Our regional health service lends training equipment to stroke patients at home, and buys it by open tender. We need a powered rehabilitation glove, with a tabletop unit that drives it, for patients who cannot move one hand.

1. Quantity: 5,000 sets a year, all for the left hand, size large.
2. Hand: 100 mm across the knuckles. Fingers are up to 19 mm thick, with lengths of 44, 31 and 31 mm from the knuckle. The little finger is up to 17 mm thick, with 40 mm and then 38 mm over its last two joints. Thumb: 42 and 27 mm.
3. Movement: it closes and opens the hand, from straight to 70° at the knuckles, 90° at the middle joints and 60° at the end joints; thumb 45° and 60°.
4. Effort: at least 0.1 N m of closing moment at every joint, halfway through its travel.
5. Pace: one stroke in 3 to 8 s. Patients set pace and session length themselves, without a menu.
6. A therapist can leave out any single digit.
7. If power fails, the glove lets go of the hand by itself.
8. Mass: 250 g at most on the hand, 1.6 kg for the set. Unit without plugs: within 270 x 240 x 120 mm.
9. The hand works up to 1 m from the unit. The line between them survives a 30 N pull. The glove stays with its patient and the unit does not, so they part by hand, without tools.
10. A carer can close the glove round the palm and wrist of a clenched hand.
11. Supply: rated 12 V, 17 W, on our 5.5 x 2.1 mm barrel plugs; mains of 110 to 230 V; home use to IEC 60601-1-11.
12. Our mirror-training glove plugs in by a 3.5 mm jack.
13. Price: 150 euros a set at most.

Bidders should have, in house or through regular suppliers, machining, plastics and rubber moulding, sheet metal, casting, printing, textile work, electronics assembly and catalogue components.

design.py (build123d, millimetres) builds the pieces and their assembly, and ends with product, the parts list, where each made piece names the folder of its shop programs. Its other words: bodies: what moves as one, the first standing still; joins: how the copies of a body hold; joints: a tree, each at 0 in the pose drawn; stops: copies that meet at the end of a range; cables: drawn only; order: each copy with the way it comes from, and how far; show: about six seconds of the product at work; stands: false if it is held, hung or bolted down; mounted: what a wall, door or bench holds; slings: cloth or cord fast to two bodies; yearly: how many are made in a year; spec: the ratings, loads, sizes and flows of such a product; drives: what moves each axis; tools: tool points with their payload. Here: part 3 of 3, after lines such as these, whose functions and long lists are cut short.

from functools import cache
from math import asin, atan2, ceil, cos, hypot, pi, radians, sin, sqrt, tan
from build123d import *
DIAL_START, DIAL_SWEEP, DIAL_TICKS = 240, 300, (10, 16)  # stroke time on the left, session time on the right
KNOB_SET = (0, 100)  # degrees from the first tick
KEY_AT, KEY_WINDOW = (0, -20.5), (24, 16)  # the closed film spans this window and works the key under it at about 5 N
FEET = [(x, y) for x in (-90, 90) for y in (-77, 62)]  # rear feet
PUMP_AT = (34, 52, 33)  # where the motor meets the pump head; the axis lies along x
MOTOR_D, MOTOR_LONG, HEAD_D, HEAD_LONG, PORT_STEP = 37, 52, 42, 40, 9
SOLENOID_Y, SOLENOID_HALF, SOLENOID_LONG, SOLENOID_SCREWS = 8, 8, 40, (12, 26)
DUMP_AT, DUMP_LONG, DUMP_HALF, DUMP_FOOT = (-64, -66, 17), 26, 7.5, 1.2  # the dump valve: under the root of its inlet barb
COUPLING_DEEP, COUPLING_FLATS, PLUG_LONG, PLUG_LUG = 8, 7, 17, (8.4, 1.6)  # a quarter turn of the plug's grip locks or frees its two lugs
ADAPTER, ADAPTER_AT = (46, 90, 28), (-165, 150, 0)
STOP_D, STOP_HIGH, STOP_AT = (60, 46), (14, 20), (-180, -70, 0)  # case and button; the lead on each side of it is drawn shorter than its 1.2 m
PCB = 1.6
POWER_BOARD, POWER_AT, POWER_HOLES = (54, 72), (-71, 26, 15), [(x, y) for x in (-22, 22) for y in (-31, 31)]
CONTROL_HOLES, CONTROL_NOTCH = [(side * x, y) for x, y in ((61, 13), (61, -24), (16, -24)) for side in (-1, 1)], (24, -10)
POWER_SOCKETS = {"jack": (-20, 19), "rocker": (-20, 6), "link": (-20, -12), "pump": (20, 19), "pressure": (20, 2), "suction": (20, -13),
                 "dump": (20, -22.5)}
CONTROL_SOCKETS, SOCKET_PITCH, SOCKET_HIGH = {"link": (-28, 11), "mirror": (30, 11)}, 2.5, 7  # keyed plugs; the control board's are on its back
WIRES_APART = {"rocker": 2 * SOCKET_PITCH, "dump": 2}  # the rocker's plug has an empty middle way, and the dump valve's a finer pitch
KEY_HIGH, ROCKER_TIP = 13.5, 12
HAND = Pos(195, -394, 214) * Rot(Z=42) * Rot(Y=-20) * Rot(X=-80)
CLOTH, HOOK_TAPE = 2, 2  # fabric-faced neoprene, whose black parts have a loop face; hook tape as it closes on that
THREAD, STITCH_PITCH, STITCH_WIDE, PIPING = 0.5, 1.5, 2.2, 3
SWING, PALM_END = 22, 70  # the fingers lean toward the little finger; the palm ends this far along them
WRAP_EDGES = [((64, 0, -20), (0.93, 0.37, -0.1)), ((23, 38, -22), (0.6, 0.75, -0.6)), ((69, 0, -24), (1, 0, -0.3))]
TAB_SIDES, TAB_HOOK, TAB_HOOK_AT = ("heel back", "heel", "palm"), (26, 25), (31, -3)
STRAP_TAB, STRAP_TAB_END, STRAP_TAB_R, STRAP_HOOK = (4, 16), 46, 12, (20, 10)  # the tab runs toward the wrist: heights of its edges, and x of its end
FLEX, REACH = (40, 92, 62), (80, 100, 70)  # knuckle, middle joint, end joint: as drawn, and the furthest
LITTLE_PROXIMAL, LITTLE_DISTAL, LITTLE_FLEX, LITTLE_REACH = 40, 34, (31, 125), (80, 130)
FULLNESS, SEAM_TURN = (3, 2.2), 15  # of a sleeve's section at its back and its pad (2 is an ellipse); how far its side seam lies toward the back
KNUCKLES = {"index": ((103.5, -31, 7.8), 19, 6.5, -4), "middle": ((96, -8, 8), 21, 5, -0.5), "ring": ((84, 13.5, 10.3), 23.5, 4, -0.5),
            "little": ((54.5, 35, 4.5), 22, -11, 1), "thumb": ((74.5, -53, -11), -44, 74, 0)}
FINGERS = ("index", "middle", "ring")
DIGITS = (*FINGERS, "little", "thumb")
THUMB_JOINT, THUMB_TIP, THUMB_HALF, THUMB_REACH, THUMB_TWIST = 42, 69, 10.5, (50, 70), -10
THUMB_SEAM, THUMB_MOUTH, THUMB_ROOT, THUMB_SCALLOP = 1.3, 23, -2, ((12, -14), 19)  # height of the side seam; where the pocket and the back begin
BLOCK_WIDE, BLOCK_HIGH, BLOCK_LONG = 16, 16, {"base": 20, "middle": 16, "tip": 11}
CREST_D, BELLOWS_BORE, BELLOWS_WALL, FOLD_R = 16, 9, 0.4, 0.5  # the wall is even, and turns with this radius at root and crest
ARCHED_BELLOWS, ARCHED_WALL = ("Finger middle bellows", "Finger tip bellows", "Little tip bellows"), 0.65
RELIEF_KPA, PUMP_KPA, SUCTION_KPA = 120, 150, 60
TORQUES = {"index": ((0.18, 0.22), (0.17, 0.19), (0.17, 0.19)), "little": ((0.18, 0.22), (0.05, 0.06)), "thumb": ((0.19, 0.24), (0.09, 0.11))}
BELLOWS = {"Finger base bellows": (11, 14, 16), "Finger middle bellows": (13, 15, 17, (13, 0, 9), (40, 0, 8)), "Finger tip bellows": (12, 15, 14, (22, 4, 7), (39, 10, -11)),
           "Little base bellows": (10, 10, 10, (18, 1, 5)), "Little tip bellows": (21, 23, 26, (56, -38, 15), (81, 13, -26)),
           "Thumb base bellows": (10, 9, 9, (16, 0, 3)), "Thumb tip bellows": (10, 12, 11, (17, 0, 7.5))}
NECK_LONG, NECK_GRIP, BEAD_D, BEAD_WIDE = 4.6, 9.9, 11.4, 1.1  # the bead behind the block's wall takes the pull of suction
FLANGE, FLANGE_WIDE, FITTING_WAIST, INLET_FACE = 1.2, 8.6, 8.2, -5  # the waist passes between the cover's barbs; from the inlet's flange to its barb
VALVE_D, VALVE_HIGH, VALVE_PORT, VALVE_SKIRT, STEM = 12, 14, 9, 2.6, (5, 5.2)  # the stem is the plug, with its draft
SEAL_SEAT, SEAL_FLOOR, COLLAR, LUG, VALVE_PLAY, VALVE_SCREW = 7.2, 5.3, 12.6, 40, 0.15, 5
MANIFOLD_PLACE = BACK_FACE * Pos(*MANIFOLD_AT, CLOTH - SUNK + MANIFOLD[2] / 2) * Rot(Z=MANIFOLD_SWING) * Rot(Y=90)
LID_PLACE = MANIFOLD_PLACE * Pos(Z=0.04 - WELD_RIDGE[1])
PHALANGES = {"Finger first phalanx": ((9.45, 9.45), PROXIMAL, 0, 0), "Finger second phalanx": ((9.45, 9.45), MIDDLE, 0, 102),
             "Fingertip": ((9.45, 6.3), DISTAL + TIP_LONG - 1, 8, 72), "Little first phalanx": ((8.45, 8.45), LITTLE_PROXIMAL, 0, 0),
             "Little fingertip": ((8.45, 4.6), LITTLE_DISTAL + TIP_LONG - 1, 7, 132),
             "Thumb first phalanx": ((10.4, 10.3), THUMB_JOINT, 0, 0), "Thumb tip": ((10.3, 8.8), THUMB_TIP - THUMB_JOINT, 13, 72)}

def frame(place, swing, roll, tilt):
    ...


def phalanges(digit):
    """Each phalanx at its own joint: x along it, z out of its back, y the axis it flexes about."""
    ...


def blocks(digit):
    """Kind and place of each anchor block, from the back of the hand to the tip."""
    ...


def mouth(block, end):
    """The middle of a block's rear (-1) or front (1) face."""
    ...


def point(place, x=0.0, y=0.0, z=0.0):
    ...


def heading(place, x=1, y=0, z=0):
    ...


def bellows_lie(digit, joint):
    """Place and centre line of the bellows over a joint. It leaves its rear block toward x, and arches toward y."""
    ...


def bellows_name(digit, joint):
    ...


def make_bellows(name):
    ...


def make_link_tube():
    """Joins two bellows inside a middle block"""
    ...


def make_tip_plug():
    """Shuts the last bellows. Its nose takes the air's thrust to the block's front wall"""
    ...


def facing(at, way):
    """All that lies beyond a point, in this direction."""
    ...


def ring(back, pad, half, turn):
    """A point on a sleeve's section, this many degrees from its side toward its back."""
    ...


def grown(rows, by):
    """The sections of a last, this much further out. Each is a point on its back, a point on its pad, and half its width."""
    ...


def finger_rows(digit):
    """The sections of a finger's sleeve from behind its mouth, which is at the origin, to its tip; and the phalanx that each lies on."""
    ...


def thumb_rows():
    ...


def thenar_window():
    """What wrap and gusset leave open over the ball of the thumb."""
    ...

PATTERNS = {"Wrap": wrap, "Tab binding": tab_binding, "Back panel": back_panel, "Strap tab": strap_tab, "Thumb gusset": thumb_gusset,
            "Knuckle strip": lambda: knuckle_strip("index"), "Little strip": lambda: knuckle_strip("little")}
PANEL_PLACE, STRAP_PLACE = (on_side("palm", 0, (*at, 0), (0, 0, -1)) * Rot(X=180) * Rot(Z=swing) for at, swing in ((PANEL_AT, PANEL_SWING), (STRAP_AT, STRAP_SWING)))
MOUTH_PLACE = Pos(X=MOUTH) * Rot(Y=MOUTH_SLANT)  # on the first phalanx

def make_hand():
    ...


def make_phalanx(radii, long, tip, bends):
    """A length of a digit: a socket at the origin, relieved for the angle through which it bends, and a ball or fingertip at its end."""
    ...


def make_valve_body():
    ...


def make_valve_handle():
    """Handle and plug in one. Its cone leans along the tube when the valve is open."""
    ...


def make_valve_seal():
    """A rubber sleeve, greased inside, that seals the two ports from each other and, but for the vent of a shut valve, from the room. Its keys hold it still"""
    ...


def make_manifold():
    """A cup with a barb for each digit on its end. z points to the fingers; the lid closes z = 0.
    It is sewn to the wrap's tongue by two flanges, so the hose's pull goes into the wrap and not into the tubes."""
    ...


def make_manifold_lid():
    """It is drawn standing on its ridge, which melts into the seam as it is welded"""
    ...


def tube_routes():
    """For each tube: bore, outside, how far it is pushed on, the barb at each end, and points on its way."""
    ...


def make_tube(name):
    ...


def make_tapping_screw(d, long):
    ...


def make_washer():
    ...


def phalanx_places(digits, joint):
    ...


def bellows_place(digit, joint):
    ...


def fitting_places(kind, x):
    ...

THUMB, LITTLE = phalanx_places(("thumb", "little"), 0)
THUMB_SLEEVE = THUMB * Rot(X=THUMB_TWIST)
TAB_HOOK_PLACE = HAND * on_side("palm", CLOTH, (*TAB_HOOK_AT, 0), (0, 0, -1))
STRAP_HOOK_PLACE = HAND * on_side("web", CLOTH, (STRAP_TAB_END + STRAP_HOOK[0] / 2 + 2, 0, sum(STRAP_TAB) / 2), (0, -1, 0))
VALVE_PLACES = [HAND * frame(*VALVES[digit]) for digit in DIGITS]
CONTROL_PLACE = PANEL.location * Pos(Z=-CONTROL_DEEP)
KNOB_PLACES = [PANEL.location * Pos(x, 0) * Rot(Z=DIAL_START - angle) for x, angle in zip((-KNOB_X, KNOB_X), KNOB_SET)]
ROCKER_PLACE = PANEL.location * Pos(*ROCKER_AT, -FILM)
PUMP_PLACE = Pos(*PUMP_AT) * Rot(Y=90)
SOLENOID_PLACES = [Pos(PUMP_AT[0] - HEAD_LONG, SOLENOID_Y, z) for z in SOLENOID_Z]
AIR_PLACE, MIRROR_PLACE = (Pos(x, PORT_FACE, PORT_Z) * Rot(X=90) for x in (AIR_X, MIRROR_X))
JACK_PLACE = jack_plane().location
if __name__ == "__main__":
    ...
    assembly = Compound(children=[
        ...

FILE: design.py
        *[place * make_link_tube() for place in fitting_places("middle", 0)],  # Link tube
        *[place * make_tip_plug() for place in fitting_places("tip", NECK_LONG + FLANGE / 2 - BLOCK_LONG["tip"] / 2)],  # Tip plug
        *[bellows_place(digit, 0) * make_bellows("Finger base bellows") for digit in FINGERS],  # Finger base bellows
        bellows_place("little", 0) * make_bellows("Little base bellows"),  # Little base bellows-1
        bellows_place("thumb", 0) * make_bellows("Thumb base bellows"),  # Thumb base bellows-1
        *[bellows_place(digit, 1) * make_bellows("Finger middle bellows") for digit in FINGERS],  # Finger middle bellows
        *[bellows_place(digit, 2) * make_bellows("Finger tip bellows") for digit in FINGERS],  # Finger tip bellows
        bellows_place("little", 1) * make_bellows("Little tip bellows"),  # Little tip bellows-1
        bellows_place("thumb", 1) * make_bellows("Thumb tip bellows"),  # Thumb tip bellows-1
        *[place * make_valve_body() for place in VALVE_PLACES],  # Valve body
        *[place * make_valve_handle() for place in VALVE_PLACES],  # Valve handle
        *[place * Pos(Z=VALVE_PORT) * make_valve_seal() for place in VALVE_PLACES],  # Valve seal
        *[place * Pos(Z=VALVE_SKIRT - VALVE_PLAY - 0.5) * make_washer() for place in VALVE_PLACES],  # Valve washer
        *[place * Pos(Z=VALVE_SKIRT - VALVE_PLAY - 0.5) * Rot(X=180) * make_tapping_screw(2.2, VALVE_SCREW) for place in VALVE_PLACES],  # Valve screw
        HAND * MANIFOLD_PLACE * make_manifold(),  # Manifold-1
        HAND * LID_PLACE * make_manifold_lid(),  # Manifold lid-1
        Location() * make_tube("Index branch tube"),  # Index branch tube-1
        Location() * make_tube("Middle branch tube"),  # Middle branch tube-1
        Location() * make_tube("Ring branch tube"),  # Ring branch tube-1
        Location() * make_tube("Little branch tube"),  # Little branch tube-1
        Location() * make_tube("Thumb branch tube"),  # Thumb branch tube-1
        Location() * make_tube("Index feed tube"),  # Index feed tube-1
        Location() * make_tube("Middle feed tube"),  # Middle feed tube-1
        Location() * make_tube("Ring feed tube"),  # Ring feed tube-1
        Location() * make_tube("Little feed tube"),  # Little feed tube-1
        Location() * make_tube("Thumb feed tube"),  # Thumb feed tube-1
        HAND * make_hand(),  # Hand-1
        *[place * make_phalanx(*PHALANGES["Finger first phalanx"]) for place in phalanx_places(FINGERS, 0)],  # Finger first phalanx
        *[place * make_phalanx(*PHALANGES["Finger second phalanx"]) for place in phalanx_places(FINGERS, 1)],  # Finger second phalanx
        *[place * make_phalanx(*PHALANGES["Fingertip"]) for place in phalanx_places(FINGERS, 2)],  # Fingertip
        LITTLE * make_phalanx(*PHALANGES["Little first phalanx"]),  # Little first phalanx-1
        HAND * phalanges("little")[1] * make_phalanx(*PHALANGES["Little fingertip"]),  # Little fingertip-1
        THUMB * make_phalanx(*PHALANGES["Thumb first phalanx"]),  # Thumb first phalanx-1
        HAND * phalanges("thumb")[1] * make_phalanx(*PHALANGES["Thumb tip"]),  # Thumb tip-1
    ])


# ================================================================ product
def copies(name, *numbers):
    return [f"{name}-{n}" for n in numbers]


def made(material, finish, *names):
    return {name: {"folder": name.lower().replace(" ", "_"), "material": material, "finish": finish} for name in names}


def bought(what, material, finish, grams=None, **more):
    return {"bought": what, "material": material, "finish": finish, **({"grams": grams} if grams else {}), **more}


def xyz(vector):
    return [round(v, 3) for v in vector]


def hinge(name, on, place, axis, limits, **more):
    return {"name": name, "type": "hinge", "on": on, "moves": name, "at": xyz(place.position), "axis": xyz(heading(place, *axis)), "range": list(limits), **more}


def put(names, way=(0, 0, 1), travel=30, place=Location()):
    return {"put": [names] if isinstance(names, str) else list(names), "from": xyz(heading(place, *way)), "travel": travel}


def group(name, first, *steps):
    return {"group": name, "steps": [{"put": [first] if isinstance(first, str) else first}, *steps]}


def threaded(*names):
    return {"put": list(names), "in_place": "threaded"}


def block_copies(digit, joint):
    """Seat, cover and fitting of a block: 0 is the one on the back of the hand."""
    kind = blocks(digit)[joint][0]
    every = [(d, j) for d in DIGITS for j, (k, _) in enumerate(blocks(d)) if k == kind]
    fitted = {"base": "Inlet nipple", "middle": "Link tube", "tip": "Tip plug"}[kind]
    return [f"{name}-{every.index((digit, joint)) + 1}" for name in (f"{kind.capitalize()} seat", f"{kind.capitalize()} cover", fitted)]


def bellows_copy(digit, joint):
    return f"{bellows_name(digit, joint)}-{FINGERS.index(digit) + 1 if digit in FINGERS else 1}"


def digit_links(digit):
    """For each joint: its name, its range from straight, the angle at which it is drawn, the phalanx, the cloth on that, and the cloth that folds over the joint."""
    if digit == "thumb":
        return [("thumb base", THUMB_REACH[0], 0, "Thumb first phalanx-1", ["Thumb back-1"], ["Thumb gusset-1"]),
                ("thumb end", THUMB_REACH[1], 0, "Thumb tip-1", ["Thumb pocket-1"], ["Thumb back-1", "Thumb pocket-1"])]
    strip, sleeve = digit_cloth(digit)
    if digit == "little":
        return [("little knuckle", LITTLE_REACH[0], LITTLE_FLEX[0], "Little first phalanx-1", [strip], [strip]),
                ("little end", LITTLE_REACH[1], LITTLE_FLEX[1], "Little fingertip-1", [sleeve], [sleeve])]
    n = FINGERS.index(digit) + 1
    return [(f"{digit} knuckle", REACH[0], FLEX[0], f"Finger first phalanx-{n}", [strip], [strip]),
            (f"{digit} middle", REACH[1], FLEX[1], f"Finger second phalanx-{n}", [sleeve], []),
            (f"{digit} end", REACH[2], FLEX[2], f"Fingertip-{n}", [], [])]


def digit_cloth(digit):
    """The cloth of a digit, from the hand to the tip."""
    if digit in FINGERS:
        return [f"{name}-{FINGERS.index(digit) + 1}" for name in ("Knuckle strip", "Finger sleeve")]
    return ["Thumb gusset-1", "Thumb back-1", "Thumb pocket-1"] if digit == "thumb" else ["Little strip-1", "Little sleeve-1"]


def seams(digit):
    """What is sewn to what on a digit: each cloth to the one before it, and each seat to the cloth that it stands on."""
    cloth, seats = ["Wrap-1", *digit_cloth(digit)], [block_copies(digit, j)[0] for j in range(len(blocks(digit)))]
    return [*zip(cloth[1:], cloth), *((seat, cloth[k]) for seat, k in zip(seats, (1, 2, 2) if digit == "thumb" else (0, 1, 2, 2)))]

def sewing_steps(digit):
    """The seats are sewn on while the cloth lies flat and open. Only then is the side seam closed."""
    (strip, back, *pocket), places = digit_cloth(digit), [HAND * place for _, place in blocks(digit)]
    base, *seats = (put(block_copies(digit, j)[0], place=place) for j, place in enumerate(places))
    steps = [*seats, put(pocket, (0, 0, -1), 12, THUMB_SLEEVE)] if pocket else [put(strip, travel=10, place=places[1]), *seats]
    return [group(digit, back, *steps), put("@" + digit, (1, 0, 0), 45, HAND * frame(*KNUCKLES[digit])), base]


ORANGE, BLACK_CLOTH = "#f5922f fabric", "#141414 fabric"
WEARER = {"Hand": 420, "Finger first phalanx": 11, "Finger second phalanx": 6, "Fingertip": 5, "Little first phalanx": 8, "Little fingertip": 5,
          "Thumb first phalanx": 13, "Thumb tip": 4}
PUMP = f"diaphragm pump for pressure and vacuum, brushed motor with suppressor 12 V 0.8 A, 8 L/min, +{PUMP_KPA} to -{SUCTION_KPA} kPa"
POT, KEY = "rotary potentiometer PTV09A, 10k linear, 9 mm vertical, 6 mm flatted shaft 20 long, 300 degrees", "tactile switch 6 x 6 x 13.5, 12 V 50 mA"
ROCKER = "snap-in rocker switch KCD11, 15 x 10.5, 3 A"
pieces = {
    **made("ABS", "#f4f5f8 plastic", "Upper shell"), **made("ABS", "#50555f plastic", "Base tray"), **made("ABS", "black plastic", "Front insert"),
    **made("PC", "#f0917a plastic", "Overlay"), **made("ABS", "#c9ccd2 paint", "Knob"), **made("FR4", "green plastic", "Control board", "Power board"),
    **made("rubber EPDM", "black rubber", "Pump sleeve"), **made("galvanised steel DX51D", "zinc steel", "Pump saddle", "Valve bracket"),
    **made("fabric", ORANGE, *PATTERNS, "Palm panel", "Strap", "Finger sleeve", "Little sleeve", "Thumb back", "Thumb pocket"),
    **made("fabric", BLACK_CLOTH, "Wrap", "Thumb gusset"), **made("fabric", "#262626 fabric", "Tab binding"),
    **made("ABS", "white plastic", *(f"{kind.capitalize()} {half}" for kind in BLOCK_LONG for half in ("seat", "cover"))),
    **made("ABS", "black plastic", "Inlet nipple", "Link tube", "Tip plug", "Valve body", "Manifold", "Manifold lid"),
    **made("PP", "#f5921e plastic", "Valve handle"), **made("rubber NBR", "black rubber", "Valve seal"),
    # Both are soft, phthalate-free grades of medical tubing, and both take the same solvent bond
    **{name: piece | {"flexible": True} for name, piece in (made("PVC", "black rubber", *BELLOWS) | made("TPU", "black rubber", *ARCHED_BELLOWS)).items()},
    # The glove's tubes and the hose are polyurethane, which grips a barb with 30 N or more. A clamp secures each end of the hose.
    "Hose clamp": bought("stepless one-ear clamp for 7 mm hose, 5 wide", "stainless steel 304", "stainless steel", 0.6),
    **{name: bought(f"{kind} tube {bore} x {outside}", material, "black rubber", tube=outside) for name, (bore, outside, *_) in tube_routes().items()
       for kind, material in [("polyurethane", "TPU") if name.split()[0].lower() in (*DIGITS, "hose") else ("silicone", "silicone")]},
    "Tab hook": bought(f"nylon hook tape {TAB_HOOK[1]} wide", "fabric", BLACK_CLOTH), "Strap hook": bought(f"nylon hook tape {STRAP_HOOK[1]} wide", "fabric", BLACK_CLOTH),
    **{name: bought("wearer's hand", "silicone", "#dca48e rubber", grams, prop=True) for name, grams in WEARER.items()},
    "Foot": {"bought": "FOOT 18x5", "finish": "black rubber"},
    "Rocker switch": bought(ROCKER, "PA6", "black plastic", 1.5), "Rocker": bought(ROCKER, "PC", "#0a9a6e plastic", 0.5),
    "Potentiometer": bought(POT, "PBT-GF30", "#2f6f4f plastic", 2), "Potentiometer shaft": bought(POT, "acetal (POM)", "black plastic", 0.6),
    "Key switch": bought(KEY, "PA6", "black plastic", 0.3), "Key stem": bought(KEY, "PA6", "black plastic", 0.1),
    "Pressure sensor": bought("ported absolute pressure sensor MPXH6400A, 20 to 400 kPa, 5 V 6 mA, analogue output", "PPS-GF40", "black plastic", 1),
    "Pump motor": bought(PUMP, "steel DC01", "zinc steel", 190), "Pump head": bought(PUMP, "ABS", "white plastic", 55),
    "Solenoid valve": bought("3-port solenoid valve 12 V 2.5 W, 2.8 bore, for pressure and vacuum", "steel DC01", "zinc steel", 32, threads=[
        {"male": False, "d": 3, "pitch": 0.5, "from": [x - PUMP_AT[0] + HEAD_LONG, SOLENOID_HALF, 0], "to": [x - PUMP_AT[0] + HEAD_LONG, SOLENOID_HALF - 5, 0]} for x in SOLENOID_SCREWS]),
    "Solenoid screw": {"bought": "ISO7045 M3x5"},  # set with thread lock
    "Case screw": {"bought": "TAPPING 2.9x9.5"}, "Valve screw": {"bought": "TAPPING 2.2x5"},
    "Board screw": {"bought": "TAPPING 2.2x6.5"}, "Valve washer": {"bought": "ISO7089 M2.5"},
    "Silencer": bought("push-on air silencer for a 4 mm barb", "silicone", "white rubber", 1.2),
    "Cross fitting": bought("barbed cross for 4 mm tube", "PP", "white plastic", 1),
    "Tee fitting": bought("barbed tee for 4 mm tube", "PP", "white plastic", 0.8),
    "Dump valve": bought("2-port solenoid valve, normally open, 12 V 1.5 W, 1.5 bore, for pressure and vacuum", "steel DC01", "zinc steel", 20),
    "Relief valve": bought(f"relief valve {RELIEF_KPA} kPa, 4 mm barb and 2.5 mm gauge barb", "acetal (POM)", "white plastic", 4),
    "Air coupling": bought("panel socket of a quarter-turn air coupling, M8x1 with flats, 4 mm barb", "acetal (POM)", "black plastic", 2,
                           threads=[{"male": True, "d": 8, "pitch": 1, "from": [0, 0, 0], "to": [0, 0, -COUPLING_DEEP]}]),
    "Air plug": bought("plug of a quarter-turn air coupling, 4 mm barb", "acetal (POM)", "black plastic", 2),
    # The mirror glove is an accessory; only its socket is here
    "Mirror socket": bought("panel jack socket 3.5 mm, M6x0.5", "brass C360", "black plastic", 3, threads=[{"male": True, "d": 6, "pitch": 0.5, "from": [0, 0, 0], "to": [0, 0, -7]}]),
    "Power jack": bought("panel DC socket 5.5 x 2.1, 12 V 3 A, M8x1", "brass C360", "black plastic", 4, threads=[{"male": True, "d": 8, "pitch": 1, "from": [0, 0, 0], "to": [0, 0, -8]}]),
    "Socket nut": {"bought": "ISO4035 M8x1"}, "Mirror nut": {"bought": "ISO4035 M6x0.5"},
    "Power plug": bought("DC barrel plug 5.5 x 2.1", "PVC", "black plastic", 5),
    "Mains adapter": bought("mains adapter, 100-240 V in, 12 V 2 A out, double insulated", "ABS V0", "black plastic", 130),
    "Stop button": bought("latching stop button in the adapter's 12 V lead, 3 A, with 1.2 m of lead on each side", "ABS", "red plastic", 80),
}

bodies, joints, drives, slings, tools, stops, flows = {"frame": ["Base tray-1"]}, [], [], [], [], [], []
joins = [*([f"Foot-{n}", "Base tray-1", "glue"] for n in range(1, len(FEET) + 1)), ["Overlay-1", "Upper shell-1", "glue"], ["Rocker switch-1", "Upper shell-1", "snap"],
         *([part, "Control board-1", "solder"] for part in ("Potentiometer-1", "Potentiometer-2", "Key switch-1")), ["Pressure sensor-1", "Power board-1", "solder"],
         ["Pump sleeve-1", "Pump motor-1", "press"], ["Pump saddle-1", "Pump sleeve-1", "clamp"], ["Manifold lid-1", "Manifold-1", "weld"],
         # Tubes are stretched over barbs. Its seal grips the air plug in the coupling, and springs grip the power plug
         *([a, b, "press"] for a, b in [
             ("Silencer-1", "Solenoid valve-1"), ("Silencer-2", "Solenoid valve-2"), ("Pump tube-1", "Pump head-1"), ("Pump tube-1", "Solenoid valve-1"),
             ("Pump tube-2", "Pump head-1"), ("Pump tube-2", "Solenoid valve-2"), ("Pressure tube-1", "Solenoid valve-2"), ("Pressure tube-1", "Cross fitting-1"),
             ("Suction tube-1", "Solenoid valve-1"), ("Suction tube-1", "Cross fitting-1"), ("Relief tube-1", "Cross fitting-1"), ("Relief tube-1", "Tee fitting-1"),
             ("Relief tube-2", "Tee fitting-1"), ("Relief tube-2", "Relief valve-1"), ("Dump tube-1", "Tee fitting-1"), ("Dump tube-1", "Dump valve-1"), ("Silencer-3", "Dump valve-1"),
             ("Sensor tube-1", "Relief valve-1"), ("Sensor tube-1", "Pressure sensor-1"), ("Outlet tube-1", "Cross fitting-1"), ("Outlet tube-1", "Air coupling-1"),
             ("Air plug-1", "Air coupling-1"), ("Hose-1", "Air plug-1"), ("Hose-1", "Manifold lid-1"), ("Power plug-1", "Power jack-1")]),
         *([a, b, "sew"] for a, b in [
             ("Back panel-1", "Wrap-1"), ("Palm panel-1", "Wrap-1"), ("Tab binding-1", "Wrap-1"), ("Tab hook-1", "Wrap-1"), ("Strap-1", "Palm panel-1"),
             ("Strap tab-1", "Strap-1"), ("Strap hook-1", "Strap tab-1"), ("Manifold-1", "Wrap-1")]),
         *([clamp, "Hose-1", "crimp"] for clamp in copies("Hose clamp", 1, 2))]
# Two closures are made by hand: the tab's hook tape grips the loop face of the wrap's inner end, and the strap's that of the wrap's thumb side, which closes the band round the palm.
# With both peeled off, the glove lies open from the wrist to the fingers. The hooks are too fine to draw, so each tape lies pressed into the loops
sewing, piping = [], []
# The little finger's two outer joints lie under one bellows and count as one
for n, digit in enumerate(DIGITS, 1):
    links, places, parent = digit_links(digit), [HAND * place for _, place in blocks(digit)], "frame"
    joins += [[a, b, "sew"] for a, b in seams(digit)]
    for j, (name, reach, drawn, phalanx, cloth, folding) in enumerate(links):
        behind, ahead, bellows = block_copies(digit, j), block_copies(digit, j + 1), bellows_copy(digit, j)
        bodies[parent].append(bellows)
        bodies[name] = [phalanx, *cloth, *ahead]
        joints.append(hinge(name, parent, HAND * phalanges(digit)[j], (0, 1, 0), (-drawn, reach - drawn), flexes=bellows))
        rated, peak = TORQUES.get(digit, TORQUES["index"])[j]
        drives.append({"joint": name, "by": [bellows, ahead[0]], "rated": rated, "peak": peak, "speed": reach})  # the shortest stroke, on a slack hand, takes a second
        slings += [[copy, parent, name] for copy in folding]
        joins += [[bellows, block[2], "glue"] for block in (behind, ahead)]  # solvent bond, cyclohexanone
        parent = name
    if digit in FINGERS:  # one sleeve folds over both outer joints
        slings.append([digit_cloth(digit)[1], links[0][0], links[-1][0]])
    tools.append({"on": block_copies(digit, len(links))[0], "at": xyz(places[-1].position), "payload_kg": 0.1})
    chain = [block_copies(digit, j) for j in range(len(places))]
    joins += [[cover, seat, "snap"] for seat, cover, _ in chain]

    valve, at, (branch, feed) = f"{digit} valve", VALVE_PLACES[n - 1], (f"{digit.capitalize()} {kind} tube-1" for kind in ("branch", "feed"))
    bodies[valve] = [f"Valve handle-{n}", f"Valve washer-{n}", f"Valve screw-{n}"]
    joints.append(hinge(valve, "frame", at, (0, 0, -1), (0, 90), holds_by=[f"Valve seal-{n}", f"Valve handle-{n}"]))
    stops += [{"joint": valve, "at": angle, "between": [f"Valve handle-{n}", f"Valve body-{n}"]} for angle in (0, 90)]
    joins += [[a, b, "press"] for a, b in ((branch, chain[0][2]), (branch, f"Valve body-{n}"), (feed, f"Valve body-{n}"), (feed, "Manifold-1"))]
    joins.append([f"Valve body-{n}", "Wrap-1", "sew"])  # a bar tack over the root of each barb
    flows.append({"of": "air", "bar": RELIEF_KPA / 100, "in": xyz(point(PUMP_PLACE, -PORT_STEP, 0, -HEAD_LONG - 4)), "out": xyz(point(mouth((blocks(digit)[-1][0], places[-1]), -1), -2)),
                  "open": {valve: 0}, "shut": {valve: 90}, "bore": 1.5})

    sewing += sewing_steps(digit)
    piping += [put(fitted, place=place) for (_, _, fitted), place in zip(chain, places)]
    piping += [threaded(bellows_copy(digit, j)) for j in range(len(links))]
    piping += [threaded(branch), *(put(cover, place=place) for (_, cover, _), place in zip(chain, places)),
               group(valve, f"Valve body-{n}", put(f"Valve seal-{n}", place=at), put(f"Valve handle-{n}", place=at),
                     put(f"Valve washer-{n}", (0, 0, -1), place=at), put(f"Valve screw-{n}", (0, 0, -1), place=at)),
               put("@" + valve, (-1, 0, 0), 8, at), threaded(feed)]

for n, (name, place, angle) in enumerate(zip(("stroke time", "session time"), KNOB_PLACES, KNOB_SET), 1):
    bodies[name] = [f"Knob-{n}", f"Potentiometer shaft-{n}"]
    joins.append([*bodies[name], "press"])
    joints.append(hinge(name, "frame", place, (0, 0, -1), (-angle, DIAL_SWEEP - angle), holds_by=[f"Potentiometer shaft-{n}", f"Potentiometer-{n}"]))
bodies |= {"power": ["Rocker-1"], "start": ["Key stem-1"]}
joints += [hinge("power", "frame", ROCKER_PLACE, (0, 1, 0), (0, 2 * ROCKER_TIP), holds_by=["Rocker-1", "Rocker switch-1"]),
           hinge("start", "frame", CONTROL_PLACE * Pos(*KEY_AT), (0, 0, -1), (0, 0.3), holds_by=["Key stem-1", "Key switch-1"]) | {"type": "slide"}]


def lead(d, colour, *points):
    """A wire through points; its ends are (place, heading)."""
    spots = [Vector(p[0] if len(p) == 2 else p) for p in points]
    ways = [Vector(p[1]) if len(p) == 2 else spots[k + 1] - spots[k - 1] for k, p in enumerate(points)]
    return {"d": d, "finish": f"{colour} plastic", "through": [["frame", xyz(spot), xyz(way.normalized())] for spot, way in zip(spots, ways)]}


def power_pin(socket, side=0):
    return point(Pos(*POWER_AT), POWER_SOCKETS[socket][0], POWER_SOCKETS[socket][1] + side * WIRES_APART.get(socket, SOCKET_PITCH) / 2, PCB + SOCKET_HIGH), (0, 0, -1)


def control_pin(socket, side=0, way=1):
    return point(CONTROL_PLACE, CONTROL_SOCKETS[socket][0] + side, CONTROL_SOCKETS[socket][1], -PCB - SOCKET_HIGH), heading(CONTROL_PLACE, 0, 0, way)


# Rails: 12 V 2 A from the mains adapter, through the stop button, the jack, a 2 A fuse, the rocker and a polarity guard; 5 V 0.1 A from the power board's regulator.
# Pump motor, 0.8 A: transistor Q1 with its flyback diode, red and black wires from the socket "pump".
# Solenoid valves, 0.2 A each: Q2 and Q3 with theirs, from the sockets "suction" and "pressure". Both on: the glove fills. Both off: it is emptied.
# The pressure sensor sits on the power board. The six-core link takes 5 V and its signal to the control board, and brings the three gate signals back.
# Both potentiometers and the start key sit on the control board; the mirror socket reaches its input by two wires.
# Dump valve, 0.13 A: straight across the switched 12 V with its flyback diode, from the socket "dump". It is open without power.
# So the stop button, the rocker or a power cut stops the pump and lets pressure or vacuum out of every digit whose hand valve is open.
# A shut hand valve vents its own digit. No wire goes to the glove.
# The key pauses a session at the end of an opening stroke, so the glove is held open while it is put on.
# The wires to the upper shell lie in a loop, so that it can be lifted off and unplugged. The controller's program is no part of this design
cables = [lead(3.5, "black", (point(JACK_PLACE, z=28), heading(JACK_PLACE, 0, 0, 1)), (-178, 20, 14), (point(Pos(*STOP_AT), 0, STOP_D[0] / 2, STOP_HIGH[0] / 2), (0, -1, 0))),
          lead(3.5, "black", (point(Pos(*STOP_AT), -STOP_D[0] / 2, 0, STOP_HIGH[0] / 2), (-1, 0, 0)), (-238, -30, 4), (-215, 55, 5), ((ADAPTER_AT[0], ADAPTER_AT[1] - ADAPTER[1] / 2, ADAPTER[2] / 2), (0, 1, 0))),
          lead(3, "grey", control_pin("link", way=-1), (-36, -6, 66), (-44, 40, 71), (-68, 64, 69), (-92, 46, 63), (-92, 20, 50), power_pin("link"))]
for side, colour in ((-1, "red"), (1, "black")):
    cables += [lead(1.6, colour, (point(JACK_PLACE, 2 * side, 0, -13), (1, 0, 0)), (-98, 59 + 2 * side, 36), (-93 + side, 50 + side, 39 + side), power_pin("jack", side)),
               lead(1.6, "red", (point(ROCKER_PLACE, 3 * side, 0, -16), heading(ROCKER_PLACE, 0, 0, -1)), (-10 + side, -12 + side, 55), (-20 + side, 40, 61 + side),
                    (-48, 64 + side, 58 + side), (-78, 42 + 1.5 * side, 50), power_pin("rocker", side)),
               lead(1.6, colour, (point(PUMP_PLACE, 13 * side, 0, MOTOR_LONG + 6), (1, 0, 0)), (98, 62, 36 - 7 * side), (76, 84, 38 - side), (-30, 78, 44 - side), power_pin("pump", side)),
               lead(1.2, colour, (point(Pos(*DUMP_AT), 1.5 * side - 19, DUMP_HALF - 0.5, DUMP_FOOT + DUMP_HALF), (0, 1, 0)), (-72 + 1.5 * side, -38, 28), (-54 + 1.5 * side, -14, 33),
                    (-51, 1 + 1.2 * side, 33 + 1.5 * side), power_pin("dump", side)),
               lead(1.2, colour, (point(MIRROR_PLACE, side, 0, -16), (0, 1, 0)), (26 + side, -52, 42), (50 + side, -14, 54), (48 + side, 10 + side, 63), (33 + side, -4, 63), control_pin("mirror", side))]
    cables += [lead(1.2, colour, (point(place, 28 + 1.5 * side, 0.5 - SOLENOID_HALF), (0, -1, 0)), (10, -9 - side, 33 + up), (-34, -4 - side, 33 + up),
                    (-47, POWER_AT[1] + POWER_SOCKETS[socket][1] - 2 + 1.2 * side, 37 + 2 * up), power_pin(socket, side))
               for socket, place, up in zip(("suction", "pressure"), SOLENOID_PLACES, (-1, 1))]


def stitches(body, place, curve, across=(0, 0, 0)):
    """The points of a thread along a curve; it zigzags if it has a way across."""
    count = round(curve.length / STITCH_PITCH)
    return [[body, xyz(point(place, *(curve @ (k / count) + Vector(across) * ((-1) ** k * STITCH_WIDE / 2)))), xyz(heading(place, *(curve % (k / count))))] for k in range(count)]


def cut_edges(name, cutter, lift):
    """The edges that a cutter has left on a piece of cloth, this far out of its inner face."""
    skin, shares = cutter.shell(), (0, 0.25, 0.5, 0.75, 1)
    return Wire.combine([Spline(*(edge @ t + face.normal_at(edge @ t) * lift for t in shares)) for face in PATTERNS[name]() for edge in face.edges()
                         if all(skin.distance_to(edge @ t) < 0.001 for t in shares)], 0.01)


def side_stitches(digit):
    """One seam: up one side of a digit, round its tip, and down the other."""
    names = [link[0] for link in digit_links(digit)]
    if digit == "thumb":
        rows = [row for row in grown(thumb_rows(), CLOTH) if row[0].X > THUMB_MOUTH - 2 and row[0].Z > THUMB_SEAM]
        place, on = THUMB_SLEEVE, [back.X > THUMB_JOINT for back, *_ in rows]
        side = [min((ring(*row, turn) for turn in range(-30, 90)), key=lambda at: abs(at.Z - THUMB_SEAM)) for row in rows]
    else:
        rows, on = zip(*((row, n) for row, n in zip(grown(finger_rows(digit)[0], CLOTH), finger_rows(digit)[1]) if ring(*row, SEAM_TURN).X > 0))
        place, side = HAND * phalanges(digit)[0] * MOUTH_PLACE, [ring(*row, SEAM_TURN) for row in rows]
    seam, thread = Spline(*side, *((at.X, -at.Y, at.Z) for at in side[::-1])), []
    count = round(seam.length / STITCH_PITCH)
    for k in range(count + 1):
        at, way = seam @ (k / count), seam % (k / count)
        n = min(range(len(side)), key=lambda n: (side[n] - (at.X, abs(at.Y), at.Z)).length)
        up = rows[n][0] - rows[n][1]
        thread.append([names[on[n]], xyz(point(place, *(at + (up - way * up.dot(way)).normalized() * (-1) ** k * STITCH_WIDE / 2))), xyz(heading(place, *way))])
    return thread


def piping_along(edge):
    """It stops short where the little finger's bellows crosses the edge."""
    place, line = bellows_lie("little", 0)
    return [spot for spot in stitches("frame", HAND, edge)[::3] if (HAND * place * line).distance_to(spot[1]) > CREST_D / 2 + PIPING]


PIPED = [("Wrap", facing((0, 0, 0), (-1, 0, 0))), *(("Wrap", facing(*edge)) for edge in WRAP_EDGES[1:]), ("Wrap", thenar_window()), ("Thumb gusset", thenar_window())]
threads = [*((THREAD, "#b5501a", side_stitches(digit)) for digit in DIGITS),
           *((THREAD, "#141414", stitches("frame", HAND, edge, heading(frame(*KNUCKLES["thumb"]))))
             for edge in cut_edges("Thumb gusset", frame(*KNUCKLES["thumb"]) * facing((THUMB_ROOT, 0, 0), (1, 0, 0)), CLOTH)),
           *((THREAD, "#333333", stitches("frame", HAND, edge, (1, 0, 0))) for edge in cut_edges("Back panel", facing(*WRAP_EDGES[0]), CLOTH)),
           (THREAD, "#b5501a", stitches("frame", STRAP_HOOK_PLACE * Pos(Z=HOOK_TAPE + CLOTH), RectangleRounded(STRAP_HOOK[0] - 3, STRAP_HOOK[1] - 3, 2).wire())),
           *((PIPING, "#262626", piping_along(edge)) for piped in PIPED for edge in cut_edges(*piped, CLOTH / 2) if edge.length > 10)]
cables += [{"d": d, "finish": f"{colour} fabric", "through": through} for d, colour, through in threads]
FRONTWARD, REARWARD, LEFTWARD, RIGHTWARD, DOWNWARD = (0, -1, 0), (0, 1, 0), (-1, 0, 0), (1, 0, 0), (0, 0, -1)
order = [
    {"put": ["Base tray-1"]}, put(copies("Foot", 1, 2, 3, 4), DOWNWARD), put("Power jack-1", place=JACK_PLACE), put("Socket nut-2", DOWNWARD, 14, JACK_PLACE),
    group("power board", "Power board-1", put("Pressure sensor-1")), put("@power board", travel=60), put(copies("Case screw", 1, 2, 3, 4)),
    group("valves", "Valve bracket-1", put("Solenoid valve-1", FRONTWARD), put(copies("Solenoid screw", 1, 2), REARWARD), put("Solenoid valve-2", FRONTWARD),
          put(copies("Solenoid screw", 3, 4), REARWARD), put("Silencer-1", FRONTWARD), put("Silencer-2", RIGHTWARD)),
    put("@valves", travel=60), put(copies("Case screw", 5, 6), travel=50),
    group("pump", ["Pump motor-1", "Pump head-1"], put("Pump sleeve-1", RIGHTWARD, 60)), put("@pump", travel=60), put("Pump saddle-1", travel=40), put(copies("Case screw", 7, 8)),
    put(copies("Pump tube", 1, 2), LEFTWARD, 12), put("Pressure tube-1", FRONTWARD, 12), put("Cross fitting-1", FRONTWARD, 12), put("Suction tube-1", RIGHTWARD, 12),
    group("dump", "Dump valve-1", put("Silencer-3", LEFTWARD)), put("@dump", travel=60), put(copies("Case screw", 13, 14)),
    *(put(copy, LEFTWARD, 12) for copy in ("Relief tube-1", "Tee fitting-1", "Relief tube-2", "Relief valve-1")),
    threaded("Dump tube-1"), threaded("Sensor tube-1"), put("Outlet tube-1", FRONTWARD, 10),
    group("ports", "Front insert-1", put(["Air coupling-1", "Mirror socket-1"], FRONTWARD), put(["Socket nut-1", "Mirror nut-1"], REARWARD)),
    {"put": ["@ports"], "path": [[0, 0, 3], [0, -40, 0]]},
    group("controls", "Control board-1", *(put([f"Potentiometer-{n}", f"Potentiometer shaft-{n}"], place=CONTROL_PLACE) for n in (1, 2)),
          put(["Key switch-1", "Key stem-1"], place=CONTROL_PLACE)),
    group("top", "Upper shell-1", put("@controls", DOWNWARD, 30, CONTROL_PLACE), put(copies("Board screw", *range(1, len(CONTROL_HOLES) + 1)), DOWNWARD, 15, CONTROL_PLACE),
          put("Overlay-1", place=CONTROL_PLACE), put(["Rocker switch-1", "Rocker-1"], place=CONTROL_PLACE), put(copies("Knob", 1, 2), place=CONTROL_PLACE)),
    put("@top", travel=70), put(copies("Case screw", 9, 10, 11, 12), DOWNWARD, 70),
    put("Power plug-1", place=JACK_PLACE), put("Mains adapter-1"), put("Stop button-1"),
    group("glove", "Wrap-1", put("Tab hook-1", LEFTWARD, 50, HAND), put("Tab binding-1", place=TAB_HOOK_PLACE),
          *(put(f"{name}-1", RIGHTWARD, 60, HAND) for name in ("Thumb gusset", "Palm panel", "Back panel")),
          group("strap", "Strap tab-1", put("Strap hook-1", DOWNWARD, 10, STRAP_HOOK_PLACE), put("Strap-1", FRONTWARD, 30, HAND * STRAP_PLACE)), put("@strap", FRONTWARD, 60, HAND * Rot(Z=SWING)), *sewing, *piping,
          group("manifold", "Manifold-1", put("Manifold lid-1", DOWNWARD, 10, HAND * MANIFOLD_PLACE)), put("@manifold", DOWNWARD, 10, HAND * MANIFOLD_PLACE)),
    put("Air plug-1", FRONTWARD, 15) | {"turn": {"at": xyz(AIR_PLACE.position), "axis": FRONTWARD, "angle": 90}}, threaded("Hose-1"), {"put": copies("Hose clamp", 1, 2), "along": "Hose-1"},
    put("@glove", travel=12, place=HAND * MANIFOLD_PLACE),
    put(["Hand-1", *(link[3] for digit in DIGITS for link in digit_links(digit))], LEFTWARD, 160, HAND),
]
OPEN = {link[0]: -link[2] for digit in DIGITS for link in digit_links(digit)}
FIST = {name: 0 for name in OPEN} | {"thumb base": 12, "thumb end": 45}

product = {
    "name": "Hand rehabilitation robot glove with tabletop pump unit",
    "yearly": 5000,
    "pieces": pieces, "bodies": bodies, "joins": joins, "joints": joints, "stops": stops, "slings": slings, "drives": drives, "tools": tools, "cables": cables, "order": order,
    "show": [{"move": {"stroke time": 60, "start": 0.3}, "seconds": 0.5}, {"move": OPEN | {"start": 0}, "seconds": 1.4}, {"move": FIST, "seconds": 1.4},
             {"move": OPEN, "seconds": 1.4}, {"move": {name: 0 for name in OPEN}, "seconds": 1.4}],
    "stands": False, "mounted": ["Hand-1"],
    "spec": {"grams": 1470, "volts": 12, "watts": 17, "flows": flows,
             "loads": [{"on": "Air coupling-1", "newtons": 30, "way": FRONTWARD}, {"in": "Manifold-1", "bar": PUMP_KPA / 100}]},
}
